**Kick-off: desktop six-axis robot arm**

A young company that runs robotics courses wants a small six-axis arm for its classrooms. Students will program it, fit small grippers to it, and sometimes push it about when it is off. The first courses are already booked, so working arms must reach users soon and changes must stay easy. We plan on 40 arms a year. It is a middle-priced product: cost matters, but an arm that stalls in a lesson costs more.

What it has to do:

- Carry 0.3 kg, gripper included, at the tool face with the arm stretched out level.
- Reach at least 450 mm from the shoulder axis to the tool face.
- Pick from the bench with the tool pointing straight down, 350 mm from the base axis.
- Swing at least 270° about the base.
- Move every joint at 35°/s or more with the payload.
- Stand on a foot no larger than 300 × 200 mm, held to the bench by M6 bolts.
- Weigh no more than 9 kg.
- Run from a 24 V, 120 W desktop supply.
- Obey a separate stop button: powered movement ends, the arm doesn't drop, and releasing the button starts nothing.
- Survive being turned by hand without winding up its wiring.
- Offer a screw-on tool face that centres and clocks a user's gripper, with 5 V and one signal for a small servo.

It works indoors, in dry rooms up to 30 °C, for a few hours a day. A teacher should be able to change a motor or belt with hand tools.

We are a short-run equipment maker. We and our regular suppliers cover machining, sheet metal, casting, moulding, several kinds of printing, finishing, and board and cable work.

## Design

**What the stretched arm asks**

The worst case is the arm level with 0.3 kg at the tool face. My mass estimates are 1.6 kg for the upper arm, 0.7 kg for the forearm and 0.6 kg for the wrist, at 0.12, 0.27 and 0.43 m from the shoulder. The payload hangs at 0.525 m.

- Shoulder: (1.6 × 0.12 + 0.7 × 0.27 + 0.6 × 0.43 + 0.3 × 0.525) × 9.81 = 7.8 N m.
- Elbow, by the same sum from its own axis: 2.5 N m.
- Roll and pitch, with the wrist bent square: about 0.35 N m.

**Decisions**

1. **Two nearly equal links.** 221 mm from shoulder to elbow, 220 mm to the wrist and 84 mm to the tool face give 525 mm. The shoulder stands 230 mm above the bench. With the tool face down at bench level, the wrist is 146 mm below the shoulder and reaches √(441² − 146²) = 416 mm out.

2. **Two motors at the shoulder.** One NEMA 23 of 1.2 N m through 72:14 teeth gives 1.2 × 5.14 = 6.2 N m, which is too little. Geared further down, a single motor would need a wheel of about 120 teeth, 191 mm across, which is wider than the 160 mm turret. So two motors face each other low in the turret, each with its own belt. Together they hold 11.8 N m and keep about 9.4 N m while turning. Each 9 mm belt run is set to 40 N. With the arm held level at full load the two runs of a belt differ by 7.8 / 2 / 0.0573 = 68 N, so the slack run keeps 6 N. It goes slack at about 9.2 N m, so fast starts under load are to be tested.

3. **A clamped rod as shoulder pivot.** The arm runs on two 608 bearings on an 8 mm ground rod. Belts and weight put about 96 N on each side, 13 mm inside the cheek: 96 × 13 / 50.3 = 25 MPa. Spacers carry the nuts' force past the balls.

4. **The elbow motor sits on its axis.** Driving the elbow by a belt from the turret would save 0.56 kg × 9.81 × 0.221 = 1.2 N m at the shoulder. But that belt and its tensioner would compete with the harness for the hollow arm. A NEMA 17 with a 20:1 planetary gearbox gives 5.3 N m turning against 2.5 needed. Its square flange sits in a pocket and takes the torque; a slit cheek clamps its round case.

5. **The base turns on a hollow spindle.** A motor under the axis would block the cables, so it hangs behind, with a GT2 belt from 20 to 175 teeth. A 50 × 70 mm thrust bearing takes the weight. Two 40 × 52 mm bearings, 17.5 mm apart, would see 7.8 / 0.0175 = 446 N if they took the whole moment, against a 3.4 kN rating. Half current is enough here and suits the belt.

6. **A split forearm.** The roll motor, a geared NEMA 11 at 27:1, is trapped between two halves. It turns a hub in two 6802 bearings; the rear one locates and the front one floats. A second unit of the same type drives pitch. Each gives 0.85 N m turning against 0.35. The tool flange sits directly on a plain NEMA 11.

7. **A dovetail under the upper arm.** The arm comes off without disturbing belts or pivot. If the 26 mm neck of the tail took the whole 7.8 N m, it would see about 1.2 MPa.

8. **Printed links, metal where force is concentrated.** Moulds for 22 different plastic pieces can't pay at 40 arms a year, and milled links would take long to change. The prints are PETG, or ASA where a motor case may reach 75 °C. The base motor's housing stays PETG, since half current leaves a quarter of the winding heat. Keys and set screws bear on aluminium or steel.

9. **Wiring that can't be wound up.** Loose, fine-stranded cores rise through the 24 mm spindle and are tied below and above it. A printed lug stops the base at ±153°. The wrist's fourteen-core cable coils about 2.8 turns round the roll hub, and stops at −153° and +172° protect it. Shoulder and elbow have open loops. A gripper's lead could wind round a flange that turns freely, so a lug on the wrist cap meets the flange's cam at both ends of 280°. A twist of 1 N m by hand puts 65 N on the lug, which bends it outward and sideways with about 13 MPa.

10. **A stop that keeps holding.** Cutting all power would drop the arm. Without current, little would hold the pitch's 0.35 N m either. The button takes 24 V from base and flange, and 5 V from the gripper. Shoulder and elbow ramp down in 0.125 s, travelling 2.5° and 2.8°, roll and pitch likewise in 5.6° each, and all four keep their holding current. A relay then removes their step signals.

**Making**

- Shells, covers, wheels and brackets: filament prints with brass inserts. The upper arm lies on its front face, so its layers run along the beam.
- Bearing seats: bored or milled after printing. Outer rings get 0.06 mm of interference, except in the split seats of the roll bearings.
- Nut bars and spindle clamp: laser-cut steel, drilled in a jig.
- Elbow and roll hubs, elbow pin, collar bush, spacers and flanges: turned, from aluminium except the stainless elbow pin; the pivot rod is ground shafting.
- Two circuit boards: one hangs in the base and one shares out the wrist cable.
- Bought: seven stepper motors, three belts and pinions, bearings, seven lever switches, fan, sockets and fasteners.

**Assembly and service**

1. Join base and motor housing; add ring, guard and thrust bearing.
2. Lower the spindle in, clamp it from below, lay the belt, and fit plate and cover.
3. Screw on the turret; fit its motors with their nut bars.
4. Lower the shoulder hub in, hang the belts, push the rod through and set the tension with the jack screws.
5. Slide in the dovetail with the upper arm.
6. Plug in the roll motor's lead, lay the forearm's cables in place, close the two halves round the roll drive, place it in the fork, and insert the elbow motor and pin.
7. Build the wrist, plugging in its cable before the collar closes the fork, slide it onto the roll hub and tighten two set screws.
8. Draw in the rest of the harness, then fit board and tray from below.

For service, the unbolted arm is tipped to reach board, fuse and base motor. Belts are endless, so a shoulder belt means drawing the pivot rod, and the base belt means unplugging the harness and lifting off turret and rotary plate.

**Check against the brief**

- 40 a year: met; nothing needs a mould. Arms in time for the booked courses: not shown; print hours, delivery times and the open work below must be planned against their dates.
- Payload 0.3 kg: met on estimated masses, 9.4 against 7.8 N m at the shoulder. That margin of 1.2 is the smallest of the loaded joints, so starts and stops at full stretch are to be tested.
- Reach 450 mm: met, 525 mm.
- Straight-down pick at 350 mm: met, with the shoulder near 82°, the elbow near 63° and the pitch near 35°.
- Base swing 270°: met, 300°.
- 35°/s: the slowest joint is set to 40°/s; to be tested under load.
- Foot 300 × 200 mm with M6 bolts: met, 267 × 173 mm and four bolts.
- 9 kg: met on the estimate of 7.7 kg, which leaves 1.3 kg for the springs and motor covers still to come.
- 24 V, 120 W: designed for 5 A; to be tested with all joints moving.
- Stop button: release starts nothing, and shoulder, elbow, roll and pitch hold once they are at rest. Stopping the level, loaded arm as it sinks is a miss until the springs described below are in, and is then to be tested: 40°/s in 0.125 s is 5.6 rad/s², which on 0.27 kg m² adds 1.5 N m and brings the shoulder to 9.3 of its 9.4 N m, just past the 9.2 at which a belt run goes slack. Elbow and pitch, if they stop with it, add 6.3 × 0.11 + 12.6 × 0.02 = 0.9 N m, and 10.2 is more than the motors give. Stopping roll or pitch from 90°/s in 0.125 s is 12.6 rad/s², which on about 0.004 kg m² adds 0.05 N m to their 0.35, against 0.85. The base may coast, and a load off its axis may turn the unpowered flange; to be tested. A gripper's servo could still move if its 5 V stayed on, so a stop relay cuts that until restart; grippers need a spring or self-locking gear to keep their grip.
- Turning by hand: base, roll and flange have solid stops, but the strength of the first two isn't shown. A push at the stretched tool face reaches the base's lug 525 / 45.5 = 11.5 times as large, so the printed lugs of base and roll have to be worked out for it. The flange's stop costs it 80° of a full turn, and a gripper's lead needs slack for the other 280°.
- Tool face: met, with four M3 holes, a 5 mm centring bore, a 3 mm dowel hole and a servo socket.
- Dry rooms up to 30 °C: no joint is sealed, which suits dry rooms; motor temperatures are to be tested. Safe touch is missed: bare cases at 75 °C can burn, so the shoulder, elbow and pitch motors need slotted covers, fitted during that test. Their fixing, the ways for the leads and slots that keep the motors cool enough have to be worked out.
- Hand tools: met, though freeing the elbow gearbox from its bonded bearing takes a puller.
- Cost: not costed; bought units, printing and machining have to be added up before release.

These weak spots stay open, and the fall is a miss. There are no brakes. If the supply fails, the wrist may sag; whether shorting its windings too would slow it has to be worked out. Shorted windings give about 4 N m at the shoulder, so a folded arm sinks and a stretched one still falls; it must be folded down before it is switched off. So springs must carry 5 of the level shoulder's 7.8 N m: shorted windings then lower the other 2.8 slowly, and the stop at full stretch needs 5.2. Their room in the turret is still to be found, and so is a way to slacken them before the upper arm or the pivot rod comes out, or they throw the hub round. They also lift the empty arm with its forearm folded square, which asks only (1.6 × 0.12 + 1.3 × 0.221) × 9.81 = 4.7 N m. There are no encoders, so a lost step goes unnoticed until the next homing. One full shoulder step is 1.8° / 5.14 = 0.35°, or 3.2 mm at the tool, so fine positioning depends on microsteps. The flange turns only 0.07 N m, which lets a 0.3 kg load sit at most 24 mm off its axis when that axis is level. The company has yet to say whether its courses can work within these last three limits; if not, encoders, finer gearing or a geared flange motor must follow.

The springs, the way to slacken them and the motor covers aren't yet in the model that follows, and all hold up its release. So do new mass sums and two tests: a stop with a gripper fitted, and a supply cut with the loaded arm level, in which shoulder and elbow must sink slowly; the second is repeated with the arm empty and folded, which may rise only slowly.

design.py (build123d, millimetres) builds the pieces and their assembly, and ends with product, the parts list, where each made piece names the folder of its shop programs. Its other words: bodies: what moves as one, the first standing still; joins: how the copies of a body hold; joints: a tree, each at 0 in the pose drawn; couples: gears, screws, belts and cables; followers: pushed along until they touch; cables: drawn only; order: each copy with the way it comes from, and how far; show: about six seconds of the product at work; stands: false if it is held, hung or bolted down; mounted: what a wall, door or bench holds; in_place: wound, tied or threaded where it sits; yearly: how many are made in a year; spec: the ratings, loads, sizes and flows of such a product; drives: what moves each axis; tools: tool points with their payload; unit: two parts of one bought reducer or screw. Part 1 of 4:

FILE: design.py
"""Desktop six-axis robot arm: printed links, seven stepper motors, three toothed belts."""

import math
from functools import cache
from typing import NamedTuple

from build123d import *


# ---------------------------------------------------------------- axes and links
SHOULDER_Z, ARM_L, FORE_L = 230, 221, 220  # table to axis 2, axis 2 to 3, axis 3 to 5
ELBOW_OFFSET = 6  # the roll axis passes this far above the elbow axis
SHOULDER_LEAN, ELBOW_BEND, WRIST_BEND = 30, 30, 90
BASE_SWING, ROLL_SWING, PITCH_SWING, FLANGE_SWING = 150, 150, 109, 137  # each way from the middle
SHOULDER_SWING, ELBOW_SWING = (-90, 110), (-110, 112)  # back and forward from straight
PLAY, PRESS, FIT = 0.3, 0.06, 0.02  # between prints; interference of bearings in prints; play of machined spigots
LEAD, EDGE = 0.5, 0.3  # lead-in chamfers of seats and spigots, large and small
TICK_W, TICK_DEEP = 1, 0.6  # zero marks
TIE_R, TIE_W = (3, 5.5), 4.5  # curved tunnels for 3.6 mm cable ties


# ---------------------------------------------------------------- bought units
class Motor(NamedTuple):
    side: float
    length: float
    holes: float  # square of the screw holes
    hole: float
    deep: float
    pilot: float
    pilot_h: float
    corner: float
    shaft: float
    shaft_l: float
    flat: float  # depth of the shaft's flat


class Belt(NamedTuple):
    pitch: float
    width: float
    teeth: int
    wheel: int
    pinion: int
    land: float  # inside the pitch line
    back: float  # outside the pitch line
    tooth: tuple  # half width, depth
    groove: tuple

    def radius(self, teeth):
        return teeth * self.pitch / math.tau

    @property
    def centres(self):
        big, small = self.radius(self.wheel), self.radius(self.pinion)
        c = self.teeth * self.pitch / 4
        for _ in range(30):
            a = math.asin((big - small) / c)
            c = (self.teeth * self.pitch - math.pi * (big + small) - 2 * a * (big - small)) / (2 * math.cos(a))
        return c


class Switch(NamedTuple):
    length: float
    height: float
    thick: float
    below: float  # mounting holes above the foot
    holes: float
    hole: float
    hinge: tuple
    lever: tuple  # length, width
    terminals: tuple
    terminal: tuple  # length, width


class Bearing(NamedTuple):
    bore: float
    outside: float
    wide: float

    @property
    def inner(self):  # over the inner ring
        return round(self.bore + 0.32 * (self.outside - self.bore), 1)

    @property
    def lip(self):  # a shoulder with this bore touches the outer ring only
        return round(self.outside - 0.28 * (self.outside - self.bore), 1)


class Socket(NamedTuple):
    thread: float
    front: float
    flange: float
    flange_t: float
    back: float
    cups: float
    pins: float  # pins' circle
    pin: float
    nut: float


NEMA23 = Motor(56.4, 56, 47.14, 5.1, 5, 38.1, 1.6, 2, 6.35, 21, 0.5)
NEMA17 = Motor(42.3, 40, 31, 3, 4.5, 22, 2, 4.5, 5, 24, 0.5)
NEMA11 = Motor(28, 40, 23, 2.5, 2.5, 22, 2, 2.5, 5, 15, 0.5)
SMALL_MOTOR = NEMA11._replace(length=32)  # geared, for roll and pitch
NEMA23_RELIEF, FLAT_L = 9.2, 15  # corner room for the screw heads; length of a shaft's flat
PLUG_W, PLUG_H, PLUG_Z = 12, 6, (7, 14)  # keyed socket on a motor's rear cap
GROMMET_W, GROMMET_H, GROMMET_Z = 6, 2.5, (3, 7)  # where the flange motor's four leads leave its rear cap
ELBOW_GEAR_D, ELBOW_GEAR_L, ELBOW_SHAFT, ELBOW_SHAFT_L, ELBOW_SHAFT_TAP = 40, 45, 10, 17, 13  # 20:1 planetary gearbox
ELBOW_FLANGE_T, ELBOW_PILOT, ELBOW_FACE_HOLES = 4, (26, 2), (34, 4, 6)  # size 40: square motor flange, pilot, tapped holes in its face
KEY_W, KEY_L, KEY_HIGH = 3, 12, 1.2  # DIN 6885 key
ELBOW_CARRIER, SMALL_CARRIER, SUN_L = (31, 11, 37), (19, 6, 21), 16  # planet carriers: diameter, from, to
SMALL_GEAR_L, SMALL_SHAFT, SMALL_SHAFT_L, SMALL_GEAR_TAP = 28, 6, 15.5, 5  # 27:1 planetary gearbox
BASE_BELT = Belt(2, 10, 244, 175, 20, 0.254, 0.376, (0.56, 0.66), (0.68, 0.75))  # GT2
SHOULDER_BELT = Belt(5, 9, 89, 72, 14, 0.572, 1.168, (1.6, 1.95), (1.85, 2.16))  # HTD 5M; each run is set to 40 N
PINION_HUB, PINION_HUB_L, PINION_FACE, PINION_RIM = 16, 7, 11, 1
SLIDE = 2  # a belt's motor slides this far each way, to tension it
SWITCH = Switch(19.8, 10.2, 6.4, 2.9, 9.5, 2.35, (-8.6, 7.6), (16, 3.6), (-8, 0.8, 8), (6.4, 3.2))
SMALL_SWITCH = Switch(12.8, 6.5, 5.8, 1.5, 6.5, 2, (-5.4, 5.3), (10.8, 3.2), (-5.08, 0, 5.08), (3.5, 1.2))
LEVER_LIFT, LEVER_TRAVEL, LEVER_T, SWITCH_GAP = 12.5, 10.5, 0.3, 6.6  # a lever switches after 7.5 degrees
SWITCH_PIN, HOLDER_PIN_L, PIN_L = 2, 10, 12
B6808, B608, B6000, B6802, B624 = Bearing(40, 52, 7), Bearing(8, 22, 7), Bearing(10, 26, 8), Bearing(15, 24, 5), Bearing(4, 13, 5)
THRUST, THRUST_WASHER_T, THRUST_BALL, THRUST_BALLS = Bearing(50, 70, 14), 4.8, 7.1, 21  # 51110
GX16, GX12 = Socket(16, 11.5, 19, 2.5, 7.5, 4.5, 7.6, 2, 18), Socket(12, 9.5, 15, 2, 6.5, 3.5, 5.4, 1, 14)
FAN_S, FAN_T, FAN_HOLES, FAN_BORE, FAN_HUB = 40, 10, 32, 37.4, 21
INLET_SLOTS, INLET_W = (37, 32, 21), 4  # before the fan, from the middle outward
DOWEL, DOWEL_L, LONG_DOWEL_L = 4, 10, 12  # spring pins, which grip a hole of their own size
CAP_HEAD = {2: 3.8, 3: 5.5, 4: 7, 5: 8.5}
BUTTON_HEAD = {2.5: (4.7, 1.4), 3: (5.7, 1.65), 4: (7.6, 2.2)}
HEX_KEY = {2: 1.5, 2.5: 2, 3: 2.5, 4: 3, 5: 4}
NUT = {3: (5.5, 2.4, 1.6), 5: (8, 4.7, 1.5), 8: (13, 6.8, 2.4)}  # lock nuts: across flats, height, collar
WASHER = {3: (3.2, 7, 0.5), 5: (5.3, 10, 1), 8: (8.4, 16, 1.6)}
CLEAR = {2: 2.4, 2.5: 2.9, 3: 3.4, 4: 4.5, 5: 5.5, 6: 6.6}
THREAD_PITCH = {2.5: 0.45, 3: 0.5, 4: 0.7, 8: 1.25}

# ---------------------------------------------------------------- base
BASE_R, BASE_H, HOUSING_H, COVER_TOP = 80, 64, 70, 89
SIDE, TAPER = 82, 10  # the flat sides: distance from axis 1, angle
SIDE_START, SPLIT_Y, REAR_Y, REAR_X = -18, 90, 187, 43
WALL, DECK = 6, 6
FRONT_POST, REAR_POST, POST_FOOT, POST_TOP, POST_BLEND = (72, -49), (54, 168), 26, 20, 4
POST_BORE, POST_SEAT, POST_BOLT = 14, 10, 6  # M6 bolts into the bench
WINDOW_AT, WINDOW_Z, WINDOW_W, WINDOW_H, WINDOW_WALL = 17, 24.5, 61, 31, 14
WINDOW_HOLES, WINDOW_HOLE = (91, 37), 3
LUG_X, LUG_T, LUG_SCREW_X, PEG_Z, PEG_D, PEG_L = 43, 8, 51, (22, 46), 6, 4  # where base and motor housing meet
LAP_L, LAP_W, LAP_T, TONGUE_Z = 13, 15, 6, 5.5  # a tab above and a tongue below lap that joint
BOSS_D, BOSS_Z, RIB_T, RIB_Z, RING_BOSS = 66, 39, 4, 46, 14  # bosses and ribs under the deck
UPPER_BEARING_Z = BASE_H - 0.5 - B6808.wide
BASE_MOTOR_Y, BELT_Z = BASE_BELT.centres, 79.5
COVER_FRONT_Y, COVER_GAP, COVER_WALL, COVER_ROOF, COVER_EDGE, COVER_CORNER, COVER_REAR_X = 36, 4, 3, 2, 3, 4, 46
COVER_SCREW, COVER_BOSS, COVER_PILOT = (34, 145), 11.5, 2
RING_T, GUARD_WALL, GUARD_MOUTH, GUARD_LUG, GUARD_LUG_H, RING_SCREW_R = 5, 4, 80, 9, 5, 71.5
RING_TOP, PLATE_Z, PLATE_T = BASE_H + RING_T, 85, 5
PULLEY_Z, PULLEY_FLANGE_R, PULLEY_SCREW_R, SPINDLE_BORE, CLAMP_T, CLAMP_SCREW_R = 70.5, 57.5, 46, 24, 4, 16
SPINDLE_DRAW, SPINDLE_SEAT = 1, B6808.bore + FIT  # the spindle ends short of its clamp, which draws the lower bearing along a light push fit
BASE_SWITCH_R, CAM_R, CAM_D, WIRE_HOLE_AT = 67.7, 62, 12, (14, -69)
BASE_STOP, STOP_LUG_ARC, STOP_LUG_R, STOP_LUG_H, STOP_GAP = BASE_SWING + 3, 24, (41, 50), 4.5, 1  # the stop of axis 1, each way from the middle
BAR_W, BAR_L, BAR_T, BAR_CORNER = 8, 56, 4, 1
SOCKET_AT, SUPPLY_Z, STOP_Z, PANEL_T = 107, 22, 48, 2  # sockets in the far wall of the motor housing
BOARD_Z, BOARD_T, BOARD_HOLE, BOARD_POST = 31, 1.6, 38, 8
BOARD_OUTLINE = [(-54, -43), (-37, -60), (37, -60), (54, -43), (54, 78), (-4, 78), (-35, 47), (-35, 28), (-37, 26), (-54, 26)]
BOARD_POSTS = [(-42, -38), (42, -38), (-42, 20), (42, 20), (42, 70), (2, 70)]
BOARD_PLUGS = {  # where each cable plugs in
    "roll": (-27, -33), "elbow": (-9, -33), "far shoulder": (9, -33), "near shoulder": (27, -33), "wrist": (-28, -9), "base": (45, 38),
    "shoulder switch": (-25, 15), "elbow switch": (25, -3), "roll switch": (25, 6), "base switch": (48, -26), "fan": (46, 61),
    "supply": (30, 70), "stop": (14, 71),
}
TRAY_Z, TRAY_R, TRAY_LEG, TRAY_GRIP = (1.5, 4.5), 24, 9.4, 3  # the tray under the board that carries the harness
TRAY_POSTS, FENCE_W, FENCE_Y, FENCE_TOP = [BOARD_POSTS[k] for k in (0, 1, 3)], 16, (10.5, 17.5), 28

# ---------------------------------------------------------------- turret and shoulder
TURRET_Z, TURRET_FLOOR, TURRET_EDGE = PLATE_Z + PLATE_T, 95, 10
CHEEK_R, CHEEK_Y, SWEEP_AT, SWEEP_R = 60, 49, (85, 163), 42  # the side view: round head, straight flank, hollow sweep
CHEEK_EDGE = 2
WELL_X, SWING_R = 36, 80  # the room between the cheeks
MOTOR_Y, MOTOR_Z, MOTOR_POCKET, MOTOR_POCKET_R = 53, SHOULDER_Z - SHOULDER_BELT.centres, 61, 4
JACK_Y, JACK_LUG, JACK_Z = 46, (10, 7), (5, 13)  # a lug over each rear nut bar: width and reach, height over the bar
HARNESS_X, HARNESS_TIE_Z, MOTOR_TIE_Y, SWITCH_TIE_Z = 33, 144, 40, 130  # where the cables are tied to the walls of the well
RECESS_D, RECESS_Y = 31, 59
FOOT_SCREW_R, FOOT_SCREW_ANGLES, FOOT_BOSS, FOOT_BOSS_H, FOOT_GRIP = 68, (-25, 0, 25, 155, 180, 205), 10, 4.5, 10.5
FOOT_RECESS = (9, 40)  # over each screw's head: diameter, height
FOOT_SLOT = 1  # the holes for the plate's bosses and screws are this much longer along the radius
FIN_X, FIN_TOP, FIN_T, FIN_CORNER, FIN_SWITCH, FIN_TILT, FIN_NOTCH_Z = -61, 162, 3.2, 3, (-53.9, 156), 20, 140
BELT_Y, WHEEL_Y, WHEEL_W, WHEEL_RIM, WHEEL_SCREW_R = 36, 30.5, 11, 1.5, 38
HUB_R, HUB_PILOT, HUB_SLOT = 56, 98, 26
ROD_L, ROD_THREAD_L, ROD_EDGE, SLEEVE_D, SLEEVE_BORE = 140, 14, 0.8, 12, 8.2
ARM_DEEP, ARM_W, ARM_EDGE = 85, 65, 9  # section at the dovetail
NECK_DEEP, NECK_Z, NECK_BLEND, BAND_Z, BAND_EDGE, ARM_Z = 68, (54, 68), 10, 82, 0.8, 90
TAIL_TOP, TAIL_FOOT, TAIL_H = 26, 34, 9
LOCK_AT, LOCK_Y, LOCK_TILT = (34, 70.5), 12, 25  # the dovetail's lock screws lean, so that a driver passes the hub
BAND_SCREW, CABLE_WAY = (33, 22), (16, 26)

# ---------------------------------------------------------------- upper arm and elbow
ARM_FLARE = 0.1  # each side grows by this much a millimetre
FORK_Y, FORK_Z, FORK_ROOT, FORK_EDGE = 31, 170, 7, 2
RAMP_X, RAMP = 4, 16  # the fork's floor falls away at the back, where the forearm folds down
ARM_WALL, ARM_MOUTH, ARM_ROOM_Z = 5, 44, (102, 120, 156)
PAD_Y, PAD_D, PAD_SKIRT = 48, 58, 6
SLIT, CLAMP_AT, CLAMP_HOLE = 1.2, (13, -38.5, ARM_L + 25.5), 10.5
GEAR_CASE, GEAR_POCKET = ELBOW_GEAR_D - 2 * FIT, NEMA17.side + 0.2  # the gearbox's case is h8; its square flange lies in a pocket
ELBOW_DUCT, ELBOW_DUCT_X, ELBOW_DUCT_ENDS, ELBOW_DUCT_LIP = (13.5, 7.5), 25, ((-51, 196), (-25, 140)), 165  # wide enough for the lead's XH plug
TIE_HOLE, TIE_PITCH, TIE_Z = 5, 9, 152.5
FLOOR_WAY = (15, 6, 34, 28)  # cable opening in the fork's floor: x, y, length, width
HOLDER_W, HOLDER_L, HOLDER_T, HOLDER_HOLES = 30, 15, 4, 22
PRONG_L, PRONG_H, PRONG_UP, PRONG_T, HOLDER_SWITCH, HOLDER_Z = 21, 7, 3.4, 2, (-10.3, -3), 166.8
ELBOW_HUB_D, ELBOW_HUB_T, ELBOW_BOSS, ELBOW_HUB_SCREW_R, ELBOW_SET_Y = 72, 2.5, 22, 21, 9
ELBOW_PIN_HEAD, ELBOW_PIN_HEAD_T, ELBOW_PIN_Y, ELBOW_BEARING_Y = 14, 3, 17.5, -26.5
ELBOW_PIN_D, ELBOW_PIN_L = ELBOW_SHAFT - 0.02, FORK_Y + B6000.wide - ELBOW_PIN_Y
RETAINER_D, RETAINER_T, RETAINER_SCREW_R, RETAINER_EAR, RETAINER_TAIL_T, BEARING_FLOOR_Z = 58, 2, 31, 8, 5, 37
KEYWAY_R = ELBOW_SHAFT / 2 + KEY_HIGH + 0.2  # DIN 6885

# ---------------------------------------------------------------- forearm and roll
FORE_Y, FORE_R, SEAM_Z, FORE_NOSE, FORE_EDGE, FORE_WALL = 28, 40.5, 130, 30, 9, 3
VENTS, VENT_PITCH, VENT_Z, VENT_L, VENT_W = 8, 6.2, 74, 35, 3.4
HALF_SCREWS_AT, RETAINER_TAIL_AT = [(25, 37), (-25, 37), (24.5, 117), (-24.5, 117)], (0, 45)
HALF_DOWELS_AT = [(-25, 46), (25, 107)]
HALF_BOSS, HALF_RECESS, HALF_LUG_H, HALF_LIP = 10.5, 7.4, 8, 1.4
SLOT_Z = (-12, 30)  # ends of the cable slot round the elbow, below and above
ROLL_FACE_Z, ROLL_WALL, ROLL_BEARING_Z, ROLL_DOG_Z, ROLL_DOG_L = 100, 4, (104, 123.5), 113.5, 8
ROLL_END_PLAY = (0.1, 0.3)  # at each side of a 6802 in its groove: the rear one locates the hub, the front one floats
ROLL_GROOVES = [(z - play, z + B6802.wide + play) for z, play in zip(ROLL_BEARING_Z, ROLL_END_PLAY)]
ROLL_DOG_R, ROLL_KEY_ANGLE = SMALL_SHAFT / 2 - NEMA11.flat + ROLL_DOG_L, 110
ROLL_STOPS, ROLL_STOP_R, ROLL_STOP_Z = (-ROLL_SWING - 3, ROLL_SWING + 22), (8.5, 12), (110, 119)  # the stop of axis 4 stands beside its switch
ROLL_PILOT, ROLL_PILOT_Z = NEMA11.pilot + 0.2, ROLL_FACE_Z + NEMA11.pilot_h + PLAY
ROLL_HUB_Z, ROLL_SWITCH_AT, ROLL_PIN_SUNK = (102.5, 147), (-2, -16.4), 2
ROLL_HUB_SEAT, ROLL_HUB_BORE_L, BUSH_BORE, BUSH_D, BUSH_HEAD = 15.01, 16, 14, 22, 25  # the seat is 15 m5, the bush 14 H7
ROLL_HUB_NOSE, NOSE_FLAT_R, NOSE_FLAT_W, NOSE_FLATS = BUSH_BORE - FIT, 6.2, 5, (180, 270)
COIL_R, COIL_Z = (15, 26.4), (121.5, 134.5)  # the room in which the wrist cable winds round the roll hub
WRIST_CABLE_X, WRIST_CABLE_Y, WRIST_CABLE_SLOT = 18, 12, 4  # the cable is laid into its slot from the split
COLLAR_S, COLLAR_Z, COLLAR_CORNER, COLLAR_SCREW_Z, COLLAR_SCREW_Y = 60, (130.5, 145), 4, 138, 26.5
FORK_SCREW_XY, FORK_DOWEL = 23, (13, 25)

# ---------------------------------------------------------------- wrist
KNEE_Z, KNEE_Y, KNEE_CORNER = 155, 29, 7  # where the fork begins to taper
TIP_R, TIP_Y, TIP_EDGE, GAP_Y, GAP_Z, GEAR_BOSS_Y, GEAR_WALL = 21, 25, 2, 20, 187, -11, 4
PITCH_SEAT = 4  # depth of the 624 bearing in the far cheek
FORK_ROOM, FORK_ROOM_TOP, FORK_ROOM_Z = (42, 41), (33, 41), 181
WRIST_BOARD, WRIST_BOARD_Y = (40, 28), 17
WRIST_PLUGS = {"in": (7, 14), "pitch": (-11, 14), "flange": (5, 23), "flange switch": (-6, 23), "upper": (10, 5), "lower": (-10, 5), "tool": (0, 5)}
TOOL_NOTCH, PITCH_DUCT = (14, 11), 8  # the tool's socket lies open in the far side; a GH plug passes the duct
WRIST_S, WRIST_END, CAP_T, CAP_EDGE, NEAR_CORNER, FAR_CORNER, EAR_Y, SCOOP_R = 38, 69, 4, 3.5, 7, 4, 1, 25
WRIST_VENT_Z, WRIST_VENT_L, WRIST_VENT_PITCH, FRONT_VENTS_Y, WRIST_ROOM_Z = 45.5, 36, 6.3, (-2, -9), 17
BLOCK_W, BLOCK_Y, BLOCK_Z, BLOCK_SWITCH = 12, 36, 49, (24.6, 63)
TAB_W, TAB_T, TAB_Z, TAB_SCREW_AT, CAP_SPIGOT, LEAD_GROOVE = 22, 3.5, 52, (7.5, 11), 2, 3
FLANGE_D, FLANGE_T, FLANGE_HUB, FLANGE_PCD, FLANGE_L, FLANGE_Z, FLANGE_SET_Z = 28, 3, 16, 22, 14, 70, 3.5
COUPLING_L, COUPLING_SET_Z, FLANGE_TURN = 13, 5, 92
TOOL_DOWEL, TOOL_DOWEL_ANGLE, EAR_GRIP, EAR_HOLE, EAR_NUT = 3, 225, 10, 3.2, (5.5, 2.4)
DOG_ANGLE, DOG_R, DOG_W, DOG_Z, DOG_RISE, DOG_SCREW = 45, 19, 12, 1.5, 3.3, (14, 7)  # the cam for the flange's home switch
FLANGE_STOP, FLANGE_STOP_R, FLANGE_STOP_H = FLANGE_SWING + 3, (12.5, 18.5), 10  # the stop of axis 6, each way from the middle; its lug stands on the cap

UP = (Align.CENTER, Align.CENTER, Align.MIN)
DOWN = (Align.CENTER, Align.CENTER, Align.MAX)
X, Y, Z = Vector(1, 0, 0), Vector(0, 1, 0), Vector(0, 0, 1)
SIDES = (-1, 1)  # near, far


# ---------------------------------------------------------------- places
def facing(point, way, x_dir=None):
    """A place whose z axis points along way."""
    return Location(Plane(origin=point, z_dir=way, x_dir=x_dir))


def polar(r, angle, z=0):
    return Vector(r * math.cos(math.radians(angle)), r * math.sin(math.radians(angle)), z)


def square(pitch):
    return [Pos(x * pitch / 2, y * pitch / 2) for x in SIDES for y in SIDES]


def side_view(y=0):
    """A sketch plane at y with x to the right and z up; it extrudes toward -y."""
    return Plane.XZ.offset(-y)


def both(points):
    """An outline from its half at +x."""
    return points + [(-x, y) for x, y in points[::-1]]


def side_x(y, inset=0):
    return (SIDE - inset) / math.cos(math.radians(TAPER)) - y * math.tan(math.radians(TAPER))


def on_wall(side, along, z):
    """A place on a flat side of the base; z points outward, y up."""
    return Rot(0, 0, side * TAPER) * facing((side * SIDE, along, z), X * side, Y * side)


def arm_y(z):
    return ARM_W / 2 + ARM_FLARE * (z - ARM_Z)


def tangent(r, point):
    """Where a line from a point at +x touches the +x side of a circle about the origin."""
    x, z = point
    a = math.atan2(z, x) - math.copysign(math.acos(r / math.hypot(x, z)), z)
    return r * math.cos(a), r * math.sin(a)


GROUND = Location()
ARM = Pos(0, 0, SHOULDER_Z) * Rot(0, -SHOULDER_LEAN, 0)  # z along the upper arm
FORE = ARM * Pos(0, 0, ARM_L) * Rot(0, -ELBOW_BEND, 0) * Pos(ELBOW_OFFSET, 0, 0)  # z along the roll axis
WRIST = FORE * Pos(0, 0, FORE_L) * Rot(0, -WRIST_BEND, 0)  # z along the flange axis
ELBOW = facing((-ELBOW_OFFSET, 0, 0), Y, -Z)  # in the forearm; z along the elbow axis

BASE_MOTOR = Pos(0, BASE_MOTOR_Y, BASE_H)
BASE_SHAFT = BASE_MOTOR * Rot(0, 0, 90)
SHOULDER_MOTORS = [facing((0, s * MOTOR_Y, MOTOR_Z), Y * -s, X) for s in SIDES]
SHOULDER_SHAFTS = [facing((0, s * MOTOR_Y, MOTOR_Z), Y * -s, -Z) * Rot(0, 0, 180 / SHOULDER_BELT.pinion) for s in SIDES]  # turned into mesh
LARGE_MOTORS = [BASE_MOTOR * Rot(0, 0, -90), *SHOULDER_MOTORS]
PINION_MIDDLE = PINION_HUB_L + PINION_RIM + PINION_FACE / 2
BASE_PINION = BASE_SHAFT * Pos(0, 0, BELT_Z - BASE_H - PINION_MIDDLE)
SHOULDER_PINIONS = [s * Pos(0, 0, MOTOR_Y - BELT_Y - PINION_MIDDLE) for s in SHOULDER_SHAFTS]
NUT_BARS = [m * Pos(x * NEMA23.holes / 2, 0, wall) for m, wall in [(BASE_MOTOR, DECK), *((m, MOTOR_Y - CHEEK_Y) for m in SHOULDER_MOTORS)] for x in SIDES]
SPINDLE_BEARINGS = [Pos(0, 0, UPPER_BEARING_Z), Pos(0, 0, BOSS_Z)]
FAN = on_wall(1, WINDOW_AT, WINDOW_Z) * Pos(0, 0, -WALL)
SUPPLY, STOP = (on_wall(1, SOCKET_AT, z) * Pos(0, 0, -PANEL_T) for z in (SUPPLY_Z, STOP_Z))
BOARD = Pos(0, 0, BOARD_Z) * Rot(0, 180, 0)  # parts downward
PEGS = [facing((s * LUG_SCREW_X, SPLIT_Y, z), -Y) for s in SIDES for z in PEG_Z]
RING_DOWELS = [Pos(polar(RING_SCREW_R, a, BASE_H - 4)) for a in (195, 345)]
PULLEY_DOWELS = [Pos(polar(PULLEY_SCREW_R, a, TURRET_Z - 1.5 - DOWEL_L)) for a in (30, 210)]
BAND_DOWELS = [Pos(s * BAND_SCREW[0], 0, ARM_Z - DOWEL_L / 2) for s in SIDES]
HALF_DOWELS = [facing((x, DOWEL_L / 2, z), -Y) for x, z in HALF_DOWELS_AT]
FORK_DOWELS = [Pos(s * FORK_DOWEL[0], s * FORK_DOWEL[1], COLLAR_Z[1] - DOWEL_L / 2) for s in SIDES]
WHEELS = [facing((0, s * WHEEL_Y, 0), Y * s, Z) for s in SIDES]  # in the arm
WHEEL_PILOT = ARM_W / 2 - WHEEL_Y
WHEEL_DOWEL = Pos(WHEEL_SCREW_R, 0, WHEEL_PILOT - DOWEL_L / 2)  # in a wheel
BUSH_Y = ARM_W / 2 + B608.wide
PIVOT = [facing((0, 0, SHOULDER_Z), Y * s, X) for s in SIDES]
ELBOW_DRIVE = facing((0, -PAD_Y, ARM_L), Y, X)  # in the arm: the motor's face
ELBOW_NUT = facing((CLAMP_AT[0] - 5, *CLAMP_AT[1:]), X, Y)
CLAMP_WASHER = facing((-CLAMP_AT[0], *CLAMP_AT[1:]), -X)
ROLL_DRIVE = Pos(0, 0, ROLL_FACE_Z)  # in the forearm: the gearbox's face
ROLL_MOTOR = ROLL_DRIVE * Pos(0, 0, -SMALL_GEAR_L)
ROLL_DOG_ANGLE = 270 - ROLL_SWING
PITCH_DRIVE = facing((0, GEAR_BOSS_Y - GEAR_WALL, FORE_L), Y, -Z)  # in the forearm: the gearbox's face
PITCH_MOTOR_AT = PITCH_DRIVE * Pos(0, 0, -SMALL_GEAR_L)
COUPLING = facing((0, EAR_Y - COUPLING_L, 0), Y, -Z)  # in the wrist
FLANGE_MOTOR = Pos(0, 0, WRIST_END - CAP_T - CAP_SPIGOT) * Rot(0, 0, 180)  # its leads lie at -x
FLANGE = Pos(0, 0, FLANGE_Z) * Rot(0, 0, FLANGE_TURN)
DOG = FLANGE * Rot(0, 0, DOG_ANGLE)
COUPLING_TAPS, FLANGE_TAPS = [(180, COUPLING_SET_Z)], [(DOG_ANGLE + 90, FLANGE_SET_Z), (DOG_ANGLE, DOG_SCREW[1])]  # radial M3 holes: angle, height
PITCH_BEARING = facing((0, WRIST_S / 2, 0), Y)  # in the wrist
WRIST_BOARD_AT = facing((0, WRIST_BOARD_Y + BOARD_T, COLLAR_Z[1]), -Y, X)

TIP_TOUCH = tangent(TIP_R, (COLLAR_S / 2, KNEE_Z - FORE_L))
FORK_SLOPE = (COLLAR_S / 2 - TIP_TOUCH[0]) / (FORE_L + TIP_TOUCH[1] - KNEE_Z)
ARM_HOLDER = Pos(-ARM_DEEP / 2, 0, HOLDER_Z) * Rot(0, 0, 180)  # x outward, z toward the joint
FORK_HOLDERS = [Rot(0, 0, a) * Pos(COLLAR_S / 2 - FORK_SLOPE * (GAP_Z - KNEE_Z), 0, GAP_Z) * Rot(0, -math.degrees(math.atan(FORK_SLOPE)), 0) for a in (0, 180)]
IN_HOLDER = facing((HOLDER_SWITCH[0], 0, HOLDER_SWITCH[1]), -Y, X)
HOLDERS = [ARM * ARM_HOLDER, *(FORE * h for h in FORK_HOLDERS)]
BASE_SWITCH = Pos(0, -BASE_SWITCH_R, RING_TOP + SMALL_SWITCH.thick / 2)
SHOULDER_SWITCH = facing((FIN_SWITCH[0], 0, FIN_SWITCH[1]), -Y, X) * Rot(0, 0, FIN_TILT)
ROLL_SWITCH = Pos(*ROLL_SWITCH_AT, ROLL_DOG_Z)
FLANGE_SWITCH = facing((0, *BLOCK_SWITCH), -X, -Y)
SWITCHES = [SHOULDER_SWITCH, *(h * IN_HOLDER for h in HOLDERS), WRIST * FLANGE_SWITCH]
SMALL_SWITCHES = [BASE_SWITCH, FORE * ROLL_SWITCH]


def switch_holes(place, switch=SWITCH, z=0):
    return [place * Pos(s * switch.holes / 2, 0, z) for s in SIDES]


class Screws(NamedTuple):
    """Like screws: their heads bear at the seats, their shanks point to -z, and their inserts begin at grip."""

    name: str
    frame: Location
    seats: list
    kind: str
    d: float
    length: float
    grip: float
    insert: float = 0

    @property
    def mouths(self):
        return [s * Pos(0, 0, -self.grip) for s in self.seats]


CAP, BUTTON, SUNK, GRUB = "ISO4762", "ISO7380", "ISO10642", "ISO4026"
M3_INSERT, M4_INSERT = 5.7, 6
HOUSING_SCREWS = Screws("Housing", GROUND, [facing((s * LUG_SCREW_X, SPLIT_Y + LAP_L / 2, TONGUE_Z), -Z) for s in SIDES], CAP, 4, 12, LAP_T, M4_INSERT)
DECK_SCREWS = HOUSING_SCREWS._replace(name="Deck", seats=[Pos(s * LUG_SCREW_X, SPLIT_Y - LAP_L / 2, BASE_H + LAP_T) for s in SIDES])
RING_SCREWS = Screws("Ring", GROUND, [Pos(polar(RING_SCREW_R, a, RING_TOP + GUARD_LUG_H)) for a in (20, 160, 230, 310)], CAP, 3, 16, GUARD_LUG_H + RING_T, M3_INSERT)
COVER_SCREWS = Screws("Cover", GROUND, [Pos(s * COVER_SCREW[0], COVER_SCREW[1], HOUSING_H - COVER_PILOT + 6) for s in SIDES], CAP, 4, 12, 6, M4_INSERT)
BOARD_SCREWS = Screws("Board", GROUND, [facing((*p, BOARD_Z - BOARD_T), -Z) for p in BOARD_POSTS if p not in TRAY_POSTS], CAP, 3, 8, BOARD_T, M3_INSERT)
TRAY_SCREWS = Screws("Tray", GROUND, [facing((*p, BOARD_Z - BOARD_T - TRAY_GRIP), -Z) for p in TRAY_POSTS], CAP, 3, 10, BOARD_T + TRAY_GRIP, M3_INSERT)
FAN_SCREWS = Screws("Fan", GROUND, [FAN * p * Pos(0, 0, WALL) for p in square(FAN_HOLES)], BUTTON, 3, 20, WALL + FAN_T)
MOTOR_SEATS = [p * Pos(0, 0, -NEMA23.deep) * Rot(180, 0, 0) for p in square(NEMA23.holes)]
MOTOR_SCREWS = Screws("Shoulder motor", GROUND, [m * s for m in SHOULDER_MOTORS for s in MOTOR_SEATS], CAP, 4, 14, NEMA23.deep)
BASE_MOTOR_SCREWS = MOTOR_SCREWS._replace(name="Base motor", seats=[BASE_MOTOR * s for s in MOTOR_SEATS], length=16)
JACK_SCREWS = Screws("Jack", GROUND, [Pos(NEMA23.holes / 2, s * JACK_Y, MOTOR_Z + BAR_L / 2 + 16) for s in SIDES], CAP, 3, 16, 16 - JACK_Z[1], M3_INSERT)  # their tips bear on the bars
SWITCH_SCREWS = Screws("Switch", GROUND, switch_holes(BASE_SWITCH, SMALL_SWITCH, SMALL_SWITCH.thick / 2), CAP, 2, 10, SMALL_SWITCH.thick, 4)
PULLEY_SCREWS = Screws("Pulley", GROUND, [Pos(polar(PULLEY_SCREW_R, a, TURRET_Z)) for a in range(0, 360, 60)], SUNK, 4, 12, PLATE_T, M4_INSERT)
SPINDLE_SCREWS = Screws("Spindle", GROUND, [facing(polar(CLAMP_SCREW_R, a, BOSS_Z - CLAMP_T), -Z) for a in range(45, 360, 90)], BUTTON, 3, 10, CLAMP_T + SPINDLE_DRAW, M3_INSERT)
TURRET_SCREWS = Screws("Turret", GROUND, [Pos(polar(FOOT_SCREW_R, a, TURRET_Z + FOOT_BOSS_H + FOOT_GRIP)) for a in FOOT_SCREW_ANGLES], CAP, 4, 16, FOOT_GRIP, M4_INSERT)
WHEEL_SCREWS = Screws("Wheel", ARM, [w * Pos(polar(WHEEL_SCREW_R, a, WHEEL_PILOT + 4.5)) for w in WHEELS for a in range(30, 360, 60)], CAP, 4, 10, 4.5, M4_INSERT)
LOCK_SCREWS = Screws("Lock", ARM, [Pos(s * LOCK_AT[0], y * LOCK_Y, LOCK_AT[1]) * Rot(0, 180 - s * LOCK_TILT, 0) for s in SIDES for y in SIDES], CAP, 4, 20, 14, M4_INSERT)
BAND_SCREWS = Screws("Band", ARM, [facing((s * BAND_SCREW[0], y * BAND_SCREW[1], ARM_Z - 3.6), -Z) for s in SIDES for y in SIDES], CAP, 4, 10, 3.6, M4_INSERT)
HOLDER_SEATS = [facing((HOLDER_T + WASHER[3][2], s * HOLDER_HOLES / 2, -HOLDER_L / 2), X) for s in SIDES]
ARM_HOLDER_SCREWS = Screws("Arm holder", ARM, [ARM_HOLDER * s for s in HOLDER_SEATS], CAP, 3, 10, HOLDER_T + WASHER[3][2], M3_INSERT)
FORK_HOLDER_SCREWS = ARM_HOLDER_SCREWS._replace(name="Fork holder", frame=FORE, kind=BUTTON, seats=[h * s for h in FORK_HOLDERS for s in HOLDER_SEATS])
CLAMP_SCREWS = Screws("Clamp", ARM, [CLAMP_WASHER * Pos(0, 0, WASHER[5][2])], CAP, 5, 30, 2 * CLAMP_AT[0])
PIN_SCREWS = Screws("Elbow pin", FORE, [ELBOW * Pos(0, 0, FORK_Y + B6000.wide + ELBOW_PIN_HEAD_T)], CAP, 4, 35, 0)
HUB_SCREWS = Screws("Elbow hub", FORE, [ELBOW * Pos(polar(ELBOW_HUB_SCREW_R, a, FORE_Y + ELBOW_HUB_T)) for a in range(30, 360, 60)], SUNK, 3, 8, ELBOW_HUB_T, M3_INSERT)
RETAINER = ELBOW * Pos(0, 0, ELBOW_BEARING_Y + B6808.wide)
RETAINER_SEAT = Pos(RETAINER_SCREW_R, 0, RETAINER_T)
RETAINER_SCREWS = Screws("Retainer", FORE, [RETAINER * RETAINER_SEAT], BUTTON, 3, 6, RETAINER_T, 4)
TAIL_SCREWS = RETAINER_SCREWS._replace(name="Retainer tail", seats=[facing((RETAINER_TAIL_AT[0], RETAINER.position.Y - RETAINER_T, RETAINER_TAIL_AT[1]), -Y)])
HALF_SCREWS = Screws("Forearm", FORE, [facing((x, -14, z), -Y) for x, z in HALF_SCREWS_AT], CAP, 3, 20, 14, M3_INSERT)
ROLL_SCREWS = Screws("Roll motor", FORE, [ROLL_DRIVE * p * Pos(0, 0, ROLL_WALL) for p in square(NEMA11.holes)], BUTTON, 2.5, 8, ROLL_WALL)
FORK_SCREWS = Screws("Fork", FORE, [p * facing((0, 0, COLLAR_Z[1] - 10), -Z) for p in square(2 * FORK_SCREW_XY)], CAP, 3, 16, 10, M3_INSERT)
PITCH_SCREWS = Screws("Pitch motor", FORE, [PITCH_DRIVE * p * Pos(0, 0, GEAR_WALL) for p in square(NEMA11.holes)], BUTTON, 2.5, 8, GEAR_WALL)
EAR_SCREWS = Screws("Ear", WRIST, [COUPLING * Rot(0, 0, a) * Pos(FLANGE_PCD / 2, 0, COUPLING_L + EAR_GRIP) for a in range(0, 360, 90)], CAP, 3, 16, EAR_GRIP)
EAR_NUTS = [WRIST * m * Pos(0, 0, -FLANGE_T) * Rot(180, 0, 30) for m in EAR_SCREWS.mouths]  # a flat toward the hub, which keeps them from turning
PIVOT_SCREWS = Screws("Wrist pivot", WRIST, [PITCH_BEARING * Pos(0, 0, B624.wide)], CAP, 4, 10, B624.wide, M4_INSERT)
FLANGE_SCREWS = Screws("Flange motor", WRIST, [FLANGE_MOTOR * p * Pos(0, 0, CAP_SPIGOT + CAP_T) for p in square(NEMA11.holes)], BUTTON, 2.5, 8, CAP_SPIGOT + CAP_T)
DOG_SCREWS = Screws("Flange cam", WRIST * DOG, [facing((DOG_SCREW[0], 0, DOG_SCREW[1]), X)], CAP, 3, 10, DOG_SCREW[0])
TAB_SEATS = [*(facing((-WRIST_S / 2 - TAB_T, s * TAB_SCREW_AT[0], TAB_Z + 4.5), -X) for s in SIDES), facing((-TAB_SCREW_AT[1], WRIST_S / 2 + TAB_T, TAB_Z + 4.5), Y)]
TAB_SCREWS = Screws("Cap", WRIST, TAB_SEATS, BUTTON, 3, 8, TAB_T, 4)


def grubs(name, frame, hubs, z, r, d, length, angle=0):
    """Set screws whose tips bear on a shaft at radius r."""
    return Screws(name, frame, [h * facing(polar(r + length, angle, z), polar(1, angle)) for h in hubs], GRUB, d, length, length)


PINIONS = [BASE_PINION, *SHOULDER_PINIONS]
PINION_GRUBS = grubs("Pinion set", GROUND, PINIONS, PINION_HUB_L / 2 + 1.5, NEMA23.shaft / 2 - NEMA23.flat, 3, 5)
KEY_GRUB = grubs("Key set", FORE, [ELBOW], ELBOW_SET_Y, ELBOW_SHAFT / 2 + KEY_HIGH, 4, 5)
ROLL_DOG = grubs("Roll trip", FORE, [GROUND], ROLL_DOG_Z, ROLL_DOG_R - ROLL_DOG_L, 3, ROLL_DOG_L, ROLL_DOG_ANGLE)  # it also trips the switch
COLLAR_SCREWS = grubs("Collar", FORE, [Rot(0, 0, a) for a in NOSE_FLATS], COLLAR_SCREW_Z, NOSE_FLAT_R, 3, 8)
COUPLING_GRUB = grubs("Coupling set", WRIST, [COUPLING], COUPLING_SET_Z, SMALL_SHAFT / 2 - NEMA11.flat, 3, 5, COUPLING_TAPS[0][0])
FLANGE_GRUB = grubs("Flange set", WRIST, [FLANGE], FLANGE_SET_Z, NEMA11.shaft / 2 - NEMA11.flat, 3, 6, FLANGE_TAPS[0][0])


# ---------------------------------------------------------------- features, for use inside BuildPart
def sink(places, d, depth, lead=0):
    """Flat-bottomed holes along -z of each place, with a lead-in."""
    with Locations(*places):
        Cylinder(d / 2, depth, align=DOWN, mode=Mode.SUBTRACT)
        if lead:
            Cone(d / 2, d / 2 + lead, lead, align=DOWN, mode=Mode.SUBTRACT)


def screw_holes(screws, recess=0, room=40, seats=None):
    """Clearance holes, with a countersink or with a recess above the seat."""
    with Locations(*(seats or screws.seats)):
        Cylinder(CLEAR[screws.d] / 2, screws.grip, align=DOWN, mode=Mode.SUBTRACT)
        if screws.kind == SUNK:
            Cone(screws.d / 2, screws.d * 1.12, screws.d * 0.62, align=DOWN, mode=Mode.SUBTRACT)
        if recess:
            Cylinder(recess / 2, room, align=UP, mode=Mode.SUBTRACT)


def insert_holes(screws, pointed=False):
    """Holes for brass heat-set inserts, deeper than insert and screw; a pointed one prints mouth down without support."""
    d, depth = screws.d + 1, max(screws.insert, screws.length - screws.grip) + 1.5
    sink(screws.mouths, d, depth)
    if pointed:
        with Locations(*(m * Pos(0, 0, -depth) for m in screws.mouths)):
            Cone(0.3, d / 2, d / 2, align=DOWN, mode=Mode.SUBTRACT)


def dowel_holes(places, length, play=0):
    with Locations(*(p * Pos(0, 0, length / 2) for p in places)):
        Cylinder((DOWEL + play) / 2, length + 2 * PLAY * (play > 0), mode=Mode.SUBTRACT)


def block(x, y, z, mode=Mode.SUBTRACT, at=(GROUND,)):
    """A box between the given limits."""
    with Locations(*(p * Pos(sum(x) / 2, sum(y) / 2, sum(z) / 2) for p in at)):
        Box(abs(x[1] - x[0]), abs(y[1] - y[0]), abs(z[1] - z[0]), mode=mode)


def around(half):
    return -half, half


def zero_mark(z0, z1):
    block(around(TICK_W / 2), (-BASE_R - 1, TICK_DEEP - BASE_R), (z0, z1))


def sector(r, z, arc, mode=Mode.SUBTRACT):
    """Part of a ring between the given limits, with its middle on +x."""
    with BuildSketch(Plane(Rot(0, 0, -arc / 2) * Plane.XZ.location)) as section:
        Polygon((r[0], z[0]), (r[1], z[0]), (r[1], z[1]), (r[0], z[1]), align=None)
    revolve(section.sketch, axis=Axis.Z, revolution_arc=arc, mode=mode)


def duct(a, b, d):
    """A straight cable hole from a to b."""
    sink([facing(a, Vector(a) - Vector(b))], d, (Vector(a) - Vector(b)).length)


def tie_tunnels(*places):
    """A cable tie passes through each, under the cables that run along the place's z axis."""
    with BuildSketch(*[Plane(p) for p in places]) as tunnels:
        Circle(TIE_R[1])
        Circle(TIE_R[0], mode=Mode.SUBTRACT)
    extrude(tunnels.sketch, amount=TIE_W / 2, both=True, mode=Mode.SUBTRACT)


def octagon(w, h, corner):
    return both([(w - corner, -h), (w, corner - h), (w, h - corner), (w - corner, h)])


def tooth_face(point, count, belt, shape):
    """The outline of round teeth or grooves along a pitch line; point(s, h) lies s along it and h outside."""
    (half, deep), edges = shape, []
    for s in (k * belt.pitch for k in range(count)):
        edges.append(Edge.make_three_point_arc(point(s - half, -belt.land), point(s, -belt.land - deep), point(s + half, -belt.land)))
        a, m, b = (point(s + u, -belt.land) for u in (half, belt.pitch / 2, belt.pitch - half))
        edges.append(Edge.make_three_point_arc(a, m, b) if (m - (a + b) / 2).length > 1e-4 else Edge.make_line(a, b))
    return Face(Wire(edges))


def pulley_face(belt, teeth):
    r = belt.radius(teeth)
    return tooth_face(lambda s, h: polar(r + h, math.degrees(s / r)), teeth, belt, belt.groove)


def motor_slots(motor, wall):
    """Slots for a NEMA 23's pilot and screws, in which it slides along its y axis to tension the belt."""
    with BuildSketch(Plane(motor)) as slots:
        SlotCenterToCenter(2 * SLIDE, NEMA23.pilot + PLAY, rotation=90)
        with Locations(*square(NEMA23.holes)):
            SlotCenterToCenter(2 * SLIDE, CLEAR[4], rotation=90)
    extrude(slots.sketch, amount=wall, mode=Mode.SUBTRACT)


def blend_posts(part, post):
    """Rounds the two long creases between each post and the wall."""
    fillet([e for e in part.edges() if e.bounding_box().size.Z > BASE_H - 1 and e.geom_type != GeomType.LINE and math.dist((abs(e.center().X), e.center().Y), post) < POST_FOOT / 2], POST_BLEND)


def post_holes(post, top):
    places = [Pos(s * post[0], post[1], top) for s in SIDES]
    sink(places, POST_BORE, top - POST_SEAT, LEAD)
    sink(places, CLEAR[POST_BOLT], top)


def holder_pocket(places):
    """Room for a holder's prongs and switch, and for the switch's terminals."""
    block((-PRONG_L - PLAY, 2), around(SWITCH_GAP / 2 + PRONG_T + PLAY), (-PRONG_H - PLAY, 12), at=places)
    block((-PRONG_L - PLAY, -1.2), around(SWITCH_GAP / 2), (-HOLDER_L - 3, 0), at=places)


# ---------------------------------------------------------------- base
def make_base():
    """The round-nosed shell with the spindle's bearing boss; it is open below."""
    with BuildPart() as base:
        with BuildSketch() as plan:
            Circle(BASE_R)
            Polygon(*both([(side_x(SIDE_START), SIDE_START), (side_x(SPLIT_Y), SPLIT_Y)]), align=None)
            fillet([v for v in plan.vertices() if abs(v.Y - SIDE_START) < 0.01 and abs(v.X) < BASE_R], POST_BLEND + 1)
        extrude(amount=BASE_H)
        with Locations(*[Pos(s * FRONT_POST[0], FRONT_POST[1]) * Rot(0, 0, 90) for s in SIDES]):
            Cone(POST_FOOT / 2, POST_TOP / 2, BASE_H, align=UP)
        blend_posts(base, FRONT_POST)
        with BuildSketch():  # the hollow
            Circle(BASE_R - WALL)
            Polygon(*both([(side_x(0, WALL), 0), (side_x(SPLIT_Y - LUG_T, WALL), SPLIT_Y - LUG_T), (LUG_X, SPLIT_Y - LUG_T), (LUG_X, SPLIT_Y)]), align=None)
            with Locations(Rot(0, 0, -TAPER) * Pos(-SIDE, 0)):
                Rectangle(2 * WINDOW_WALL, 3 * BASE_R, mode=Mode.SUBTRACT)
        extrude(amount=BASE_H - DECK, mode=Mode.SUBTRACT)
        with Locations((0, 0, BOSS_Z)):
            Cylinder(BOSS_D / 2, BASE_H - BOSS_Z, align=UP)
        block(around(BASE_R - WALL / 2), around(RIB_T / 2), (RIB_Z, BASE_H - 1), Mode.ADD, [Rot(0, 0, a) for a in (0, 60, 120)])
        with Locations(*[(x, y, BOARD_Z) for x, y in BOARD_POSTS]):
            Cylinder(BOARD_POST / 2, BASE_H - 1 - BOARD_Z, align=UP)
        for x, y in BOARD_POSTS[:2]:  # the front posts are tied to the boss
            block((BOSS_D / 2 - 1, math.hypot(x, y)), around(RIB_T / 2), (RIB_Z, BASE_H - 1), Mode.ADD, [Rot(0, 0, math.degrees(math.atan2(y, x)))])
        with Locations(*RING_SCREWS.mouths):
            Cylinder(RING_BOSS / 2, 2 * DECK, align=DOWN)
        with BuildSketch(Plane.XZ):  # seats of the two 6808 bearings
            seat, lip = (B6808.outside - PRESS) / 2, B6808.lip / 2
            Polygon((0, BOSS_Z), (seat + LEAD, BOSS_Z), (seat, BOSS_Z + LEAD), (seat, BOSS_Z + B6808.wide), (lip, BOSS_Z + B6808.wide), (lip, UPPER_BEARING_Z - seat + lip),
                    (seat, UPPER_BEARING_Z), (seat, BASE_H - LEAD), (seat + LEAD, BASE_H), (0, BASE_H), align=None)
        revolve(axis=Axis.Z, mode=Mode.SUBTRACT)
        window = on_wall(-1, WINDOW_AT, WINDOW_Z)
        block(around(WINDOW_W / 2), around(WINDOW_H / 2), (-WINDOW_WALL - 1, 1), at=[window])
        sink([window * Pos(x * WINDOW_HOLES[0] / 2, y * WINDOW_HOLES[1] / 2) for x in SIDES for y in SIDES], WINDOW_HOLE, WINDOW_WALL - 4)
        with BuildSketch(Plane(FAN).offset(-1)):  # air inlet
            for k, length in enumerate(INLET_SLOTS):
                with Locations(*[(s * (k + 0.5) * VENT_PITCH, 0) for s in SIDES]):
                    SlotOverall(length, INLET_W, rotation=90)
        extrude(amount=WALL + 2, mode=Mode.SUBTRACT)
        block(around(FAN_S / 2 + PLAY), around(FAN_S / 2 + PLAY), (-FAN_T, 0), at=[FAN])
        screw_holes(FAN_SCREWS)
        post_holes(FRONT_POST, BASE_H)
        block(around(LAP_W / 2), around(LAP_L / 2), (-LAP_T, 0), Mode.ADD, HOUSING_SCREWS.seats)
        with Locations(*DECK_SCREWS.mouths):
            Cylinder(LAP_L / 2 - 1, 2 * DECK, align=DOWN)
        screw_holes(HOUSING_SCREWS)
        insert_holes(DECK_SCREWS, pointed=True)
        sink([p * Rot(180, 0, 0) for p in PEGS], PEG_D + PLAY, PEG_L + 1, LEAD)
        insert_holes(RING_SCREWS, pointed=True)
        insert_holes(BOARD_SCREWS)
        insert_holes(TRAY_SCREWS)
        dowel_holes(RING_DOWELS, LONG_DOWEL_L)
        sink([Pos(*WIRE_HOLE_AT, BASE_H)], 6, DECK)
        zero_mark(BASE_H - 6, BASE_H)
    return base.part

def make_motor_housing():
    """The tail of the base, in which the motor of axis 1 hangs."""
    with BuildPart() as housing:
        with BuildSketch() as plan:
            Polygon(*both([(side_x(SPLIT_Y), SPLIT_Y), (side_x(REAR_POST[1]), REAR_POST[1]), (REAR_X, REAR_POST[1] + 4), (REAR_X, REAR_Y)]), align=None)
            fillet(plan.vertices().group_by(Axis.Y)[-1], COVER_CORNER)
        extrude(amount=HOUSING_H)
        with Locations(*[Pos(s * REAR_POST[0], REAR_POST[1]) * Rot(0, 0, 90 + s * 90) for s in SIDES]):
            Cone(POST_FOOT / 2, POST_TOP / 2, BASE_H, align=UP)
            Cylinder(POST_TOP / 2, HOUSING_H, align=UP)
        fillet([e for e in housing.edges() if e.bounding_box().size.Z > 1 and SPLIT_Y + 1 < e.center().Y < REAR_POST[1] - POST_TOP / 4], POST_BLEND)
        with BuildSketch():  # the hollow
            end = REAR_POST[1] - POST_FOOT / 2
            Polygon(*both([(LUG_X, SPLIT_Y), (LUG_X, SPLIT_Y + LAP_L), (side_x(SPLIT_Y + LAP_L, WALL), SPLIT_Y + LAP_L), (side_x(end, WALL), end),
                           (REAR_X - WALL, end + WALL), (REAR_X - WALL, REAR_Y - WALL)]), align=None)
        extrude(amount=HOUSING_H - DECK, mode=Mode.SUBTRACT)
        with Locations(*COVER_SCREWS.mouths):
            Cylinder(COVER_BOSS / 2 - 1, M4_INSERT + 1, align=DOWN)
        with Locations(*PEGS):
            Cone(PEG_D / 2, PEG_D / 2 - LEAD, PEG_L, align=UP)
        block(around(LAP_W / 2), around(LAP_L / 2), (-LAP_T, 0), Mode.ADD, DECK_SCREWS.seats)
        block(around(LAP_W / 2 + 0.6), around(LAP_L / 2 + PLAY), (-LAP_T, TONGUE_Z), at=HOUSING_SCREWS.seats)
        screw_holes(DECK_SCREWS)
        motor_slots(BASE_MOTOR, DECK)
        post_holes(REAR_POST, HOUSING_H)
        insert_holes(HOUSING_SCREWS)
        insert_holes(COVER_SCREWS)
        sink([m * Pos(0, 0, COVER_PILOT) for m in COVER_SCREWS.mouths], COVER_BOSS + PLAY, COVER_PILOT)
        for place, socket in ((SUPPLY, GX16), (STOP, GX12)):
            sink([place], socket.flange + 2, WALL)
            sink([place * Pos(0, 0, PANEL_T)], socket.thread + 0.2, WALL)
    return housing.part


def cover_plan(inset):
    with BuildSketch(Plane.XY.offset(BASE_H)) as plan:
        Polygon(*both([(side_x(COVER_FRONT_Y - inset, inset), COVER_FRONT_Y - inset), (side_x(REAR_POST[1], inset), REAR_POST[1]), (COVER_REAR_X - inset, REAR_POST[1]), (COVER_REAR_X - inset, REAR_Y - inset)]), align=None)
        with Locations(*[(s * REAR_POST[0], REAR_POST[1]) for s in SIDES]):
            Circle(POST_FOOT / 2 + inset, mode=Mode.SUBTRACT)
        if not inset:
            fillet([v for v in plan.vertices() if v.Y > SPLIT_Y], COVER_EDGE + 0.2)
    return plan.sketch


def make_base_cover():
    """The lid over belt and pinion; it steps down onto the base and stops short of the turret."""
    with BuildPart() as cover:
        extrude(cover_plan(0), amount=COVER_TOP - BASE_H)
        fillet(cover.edges().group_by(Axis.Z)[-1].filter_by(lambda e: e.center().Y > COVER_FRONT_Y + 1), COVER_EDGE)
        extrude(cover_plan(COVER_WALL), amount=COVER_TOP - COVER_ROOF - BASE_H, mode=Mode.SUBTRACT)
        Cylinder(BASE_R + COVER_GAP, COVER_TOP, align=UP, mode=Mode.SUBTRACT)
        block(around(BASE_R), (SPLIT_Y - PLAY, REAR_Y), (0, HOUSING_H))
        with Locations(*COVER_SCREWS.mouths):
            Cylinder(COVER_BOSS / 2, COVER_TOP - 1 - HOUSING_H + COVER_PILOT, align=UP)
        screw_holes(COVER_SCREWS, 8)
    return cover.part


def make_base_ring():
    """The fixed disc on the base: it surrounds the thrust bearing and carries the home switch and the stop."""
    with BuildPart() as ring:
        with Locations((0, 0, BASE_H)):
            Cylinder(BASE_R, RING_T, align=UP)
        sink([Pos(0, 0, RING_TOP)], THRUST.outside + 1, RING_T, LEAD)
        sector(STOP_LUG_R, (RING_TOP, RING_TOP + STOP_LUG_H), STOP_LUG_ARC, Mode.ADD)  # the stop's lug
        screw_holes(RING_SCREWS)
        insert_holes(SWITCH_SCREWS)
        dowel_holes(RING_DOWELS, LONG_DOWEL_L, 0.2)
        sink([Pos(*WIRE_HOLE_AT, RING_TOP)], 6, RING_T, 2)
        zero_mark(BASE_H, RING_TOP)
    return ring.part


def make_belt_guard():
    """The band round the large pulley; the belt leaves through its mouth, under the cover."""
    with BuildPart() as guard:
        with BuildSketch(Plane.XY.offset(RING_TOP)):
            Circle(BASE_R)
            Circle(BASE_R - GUARD_WALL, mode=Mode.SUBTRACT)
            Polygon((0, 0), *[tuple(polar(2 * BASE_R, 90 + s * GUARD_MOUTH / 2))[:2] for s in SIDES], align=None, mode=Mode.SUBTRACT)
        extrude(amount=PLATE_Z - 0.5 - RING_TOP)
        with BuildSketch(Plane.XY.offset(RING_TOP)):
            for p in (q.position for q in RING_SCREWS.seats + RING_DOWELS):
                with Locations(Rot(0, 0, math.degrees(math.atan2(p.Y, p.X))) * Pos(RING_SCREW_R, 0)):
                    Circle(GUARD_LUG / 2 - 0.2)
                    Rectangle(BASE_R - 2 - RING_SCREW_R, GUARD_LUG - 0.4, align=(Align.MIN, Align.CENTER))
        extrude(amount=GUARD_LUG_H)
        screw_holes(RING_SCREWS)
        dowel_holes(RING_DOWELS, LONG_DOWEL_L, 0.2)
    return guard.part


def make_base_pulley():
    """175 teeth of 2 mm pitch on a hollow spindle, with the cam for the home switch"""
    tip, seat, top = BASE_BELT.radius(BASE_BELT.wheel) - BASE_BELT.land, SPINDLE_SEAT / 2, BASE_H + THRUST.wide
    teeth_z = BELT_Z - BASE_BELT.width / 2 - 0.5
    with BuildPart() as pulley:
        with BuildSketch(Plane.XY.offset(teeth_z)):
            add(pulley_face(BASE_BELT, BASE_BELT.wheel), rotation=-90)
        extrude(amount=PLATE_Z - teeth_z)
        with BuildSketch(Plane.XZ):  # flange
            Polygon((0, PULLEY_Z), (PULLEY_FLANGE_R, PULLEY_Z), (PULLEY_FLANGE_R, teeth_z - 1.8), (tip + 0.2, teeth_z), (0, teeth_z), align=None)
        revolve(axis=Axis.Z)
        with Locations(polar(CAM_R - CAM_D / 2, 272 - BASE_SWING, PULLEY_Z)):
            Cylinder(CAM_D / 2, 2.5, align=UP)
        sink([facing((0, 0, PULLEY_Z), -Z)], THRUST.outside + 3, top - PULLEY_Z)
        groove = (STOP_LUG_R[0] - STOP_GAP, STOP_LUG_R[1] + STOP_GAP)  # its ends meet the base ring's lug before the cam leaves the switch
        sector(groove, (PULLEY_Z, RING_TOP + STOP_LUG_H + STOP_GAP), 2 * BASE_STOP + STOP_LUG_ARC)
        with BuildSketch(Plane.XZ):  # spindle: seats of the 51110 and the two 6808 bearings
            end, wide = BOSS_Z + SPINDLE_DRAW, (THRUST.bore + PRESS) / 2
            Polygon((0, end), (seat - LEAD, end), (seat, end + LEAD), (seat, BASE_H + 1), (wide, PULLEY_Z + 1), (wide, top + 1), (0, top + 1), align=None)
        revolve(axis=Axis.Z)
        sink([Pos(0, 0, PLATE_Z), facing((0, 0, end), -Z)], SPINDLE_BORE, PLATE_Z, LEAD)
        insert_holes(PULLEY_SCREWS)
        insert_holes(SPINDLE_SCREWS)
        dowel_holes(PULLEY_DOWELS, DOWEL_L)
    return pulley.part


def make_spindle_clamp():
    """Bears on the lower bearing's inner ring only, so that its screws preload the thrust bearing, with 500 N"""
    with BuildPart() as clamp:
        with BuildSketch(Plane.XY.offset(BOSS_Z)):
            Circle(B6808.inner / 2)
            Circle(SPINDLE_BORE / 2, mode=Mode.SUBTRACT)
        extrude(amount=-CLAMP_T)
        screw_holes(SPINDLE_SCREWS)
    return clamp.part
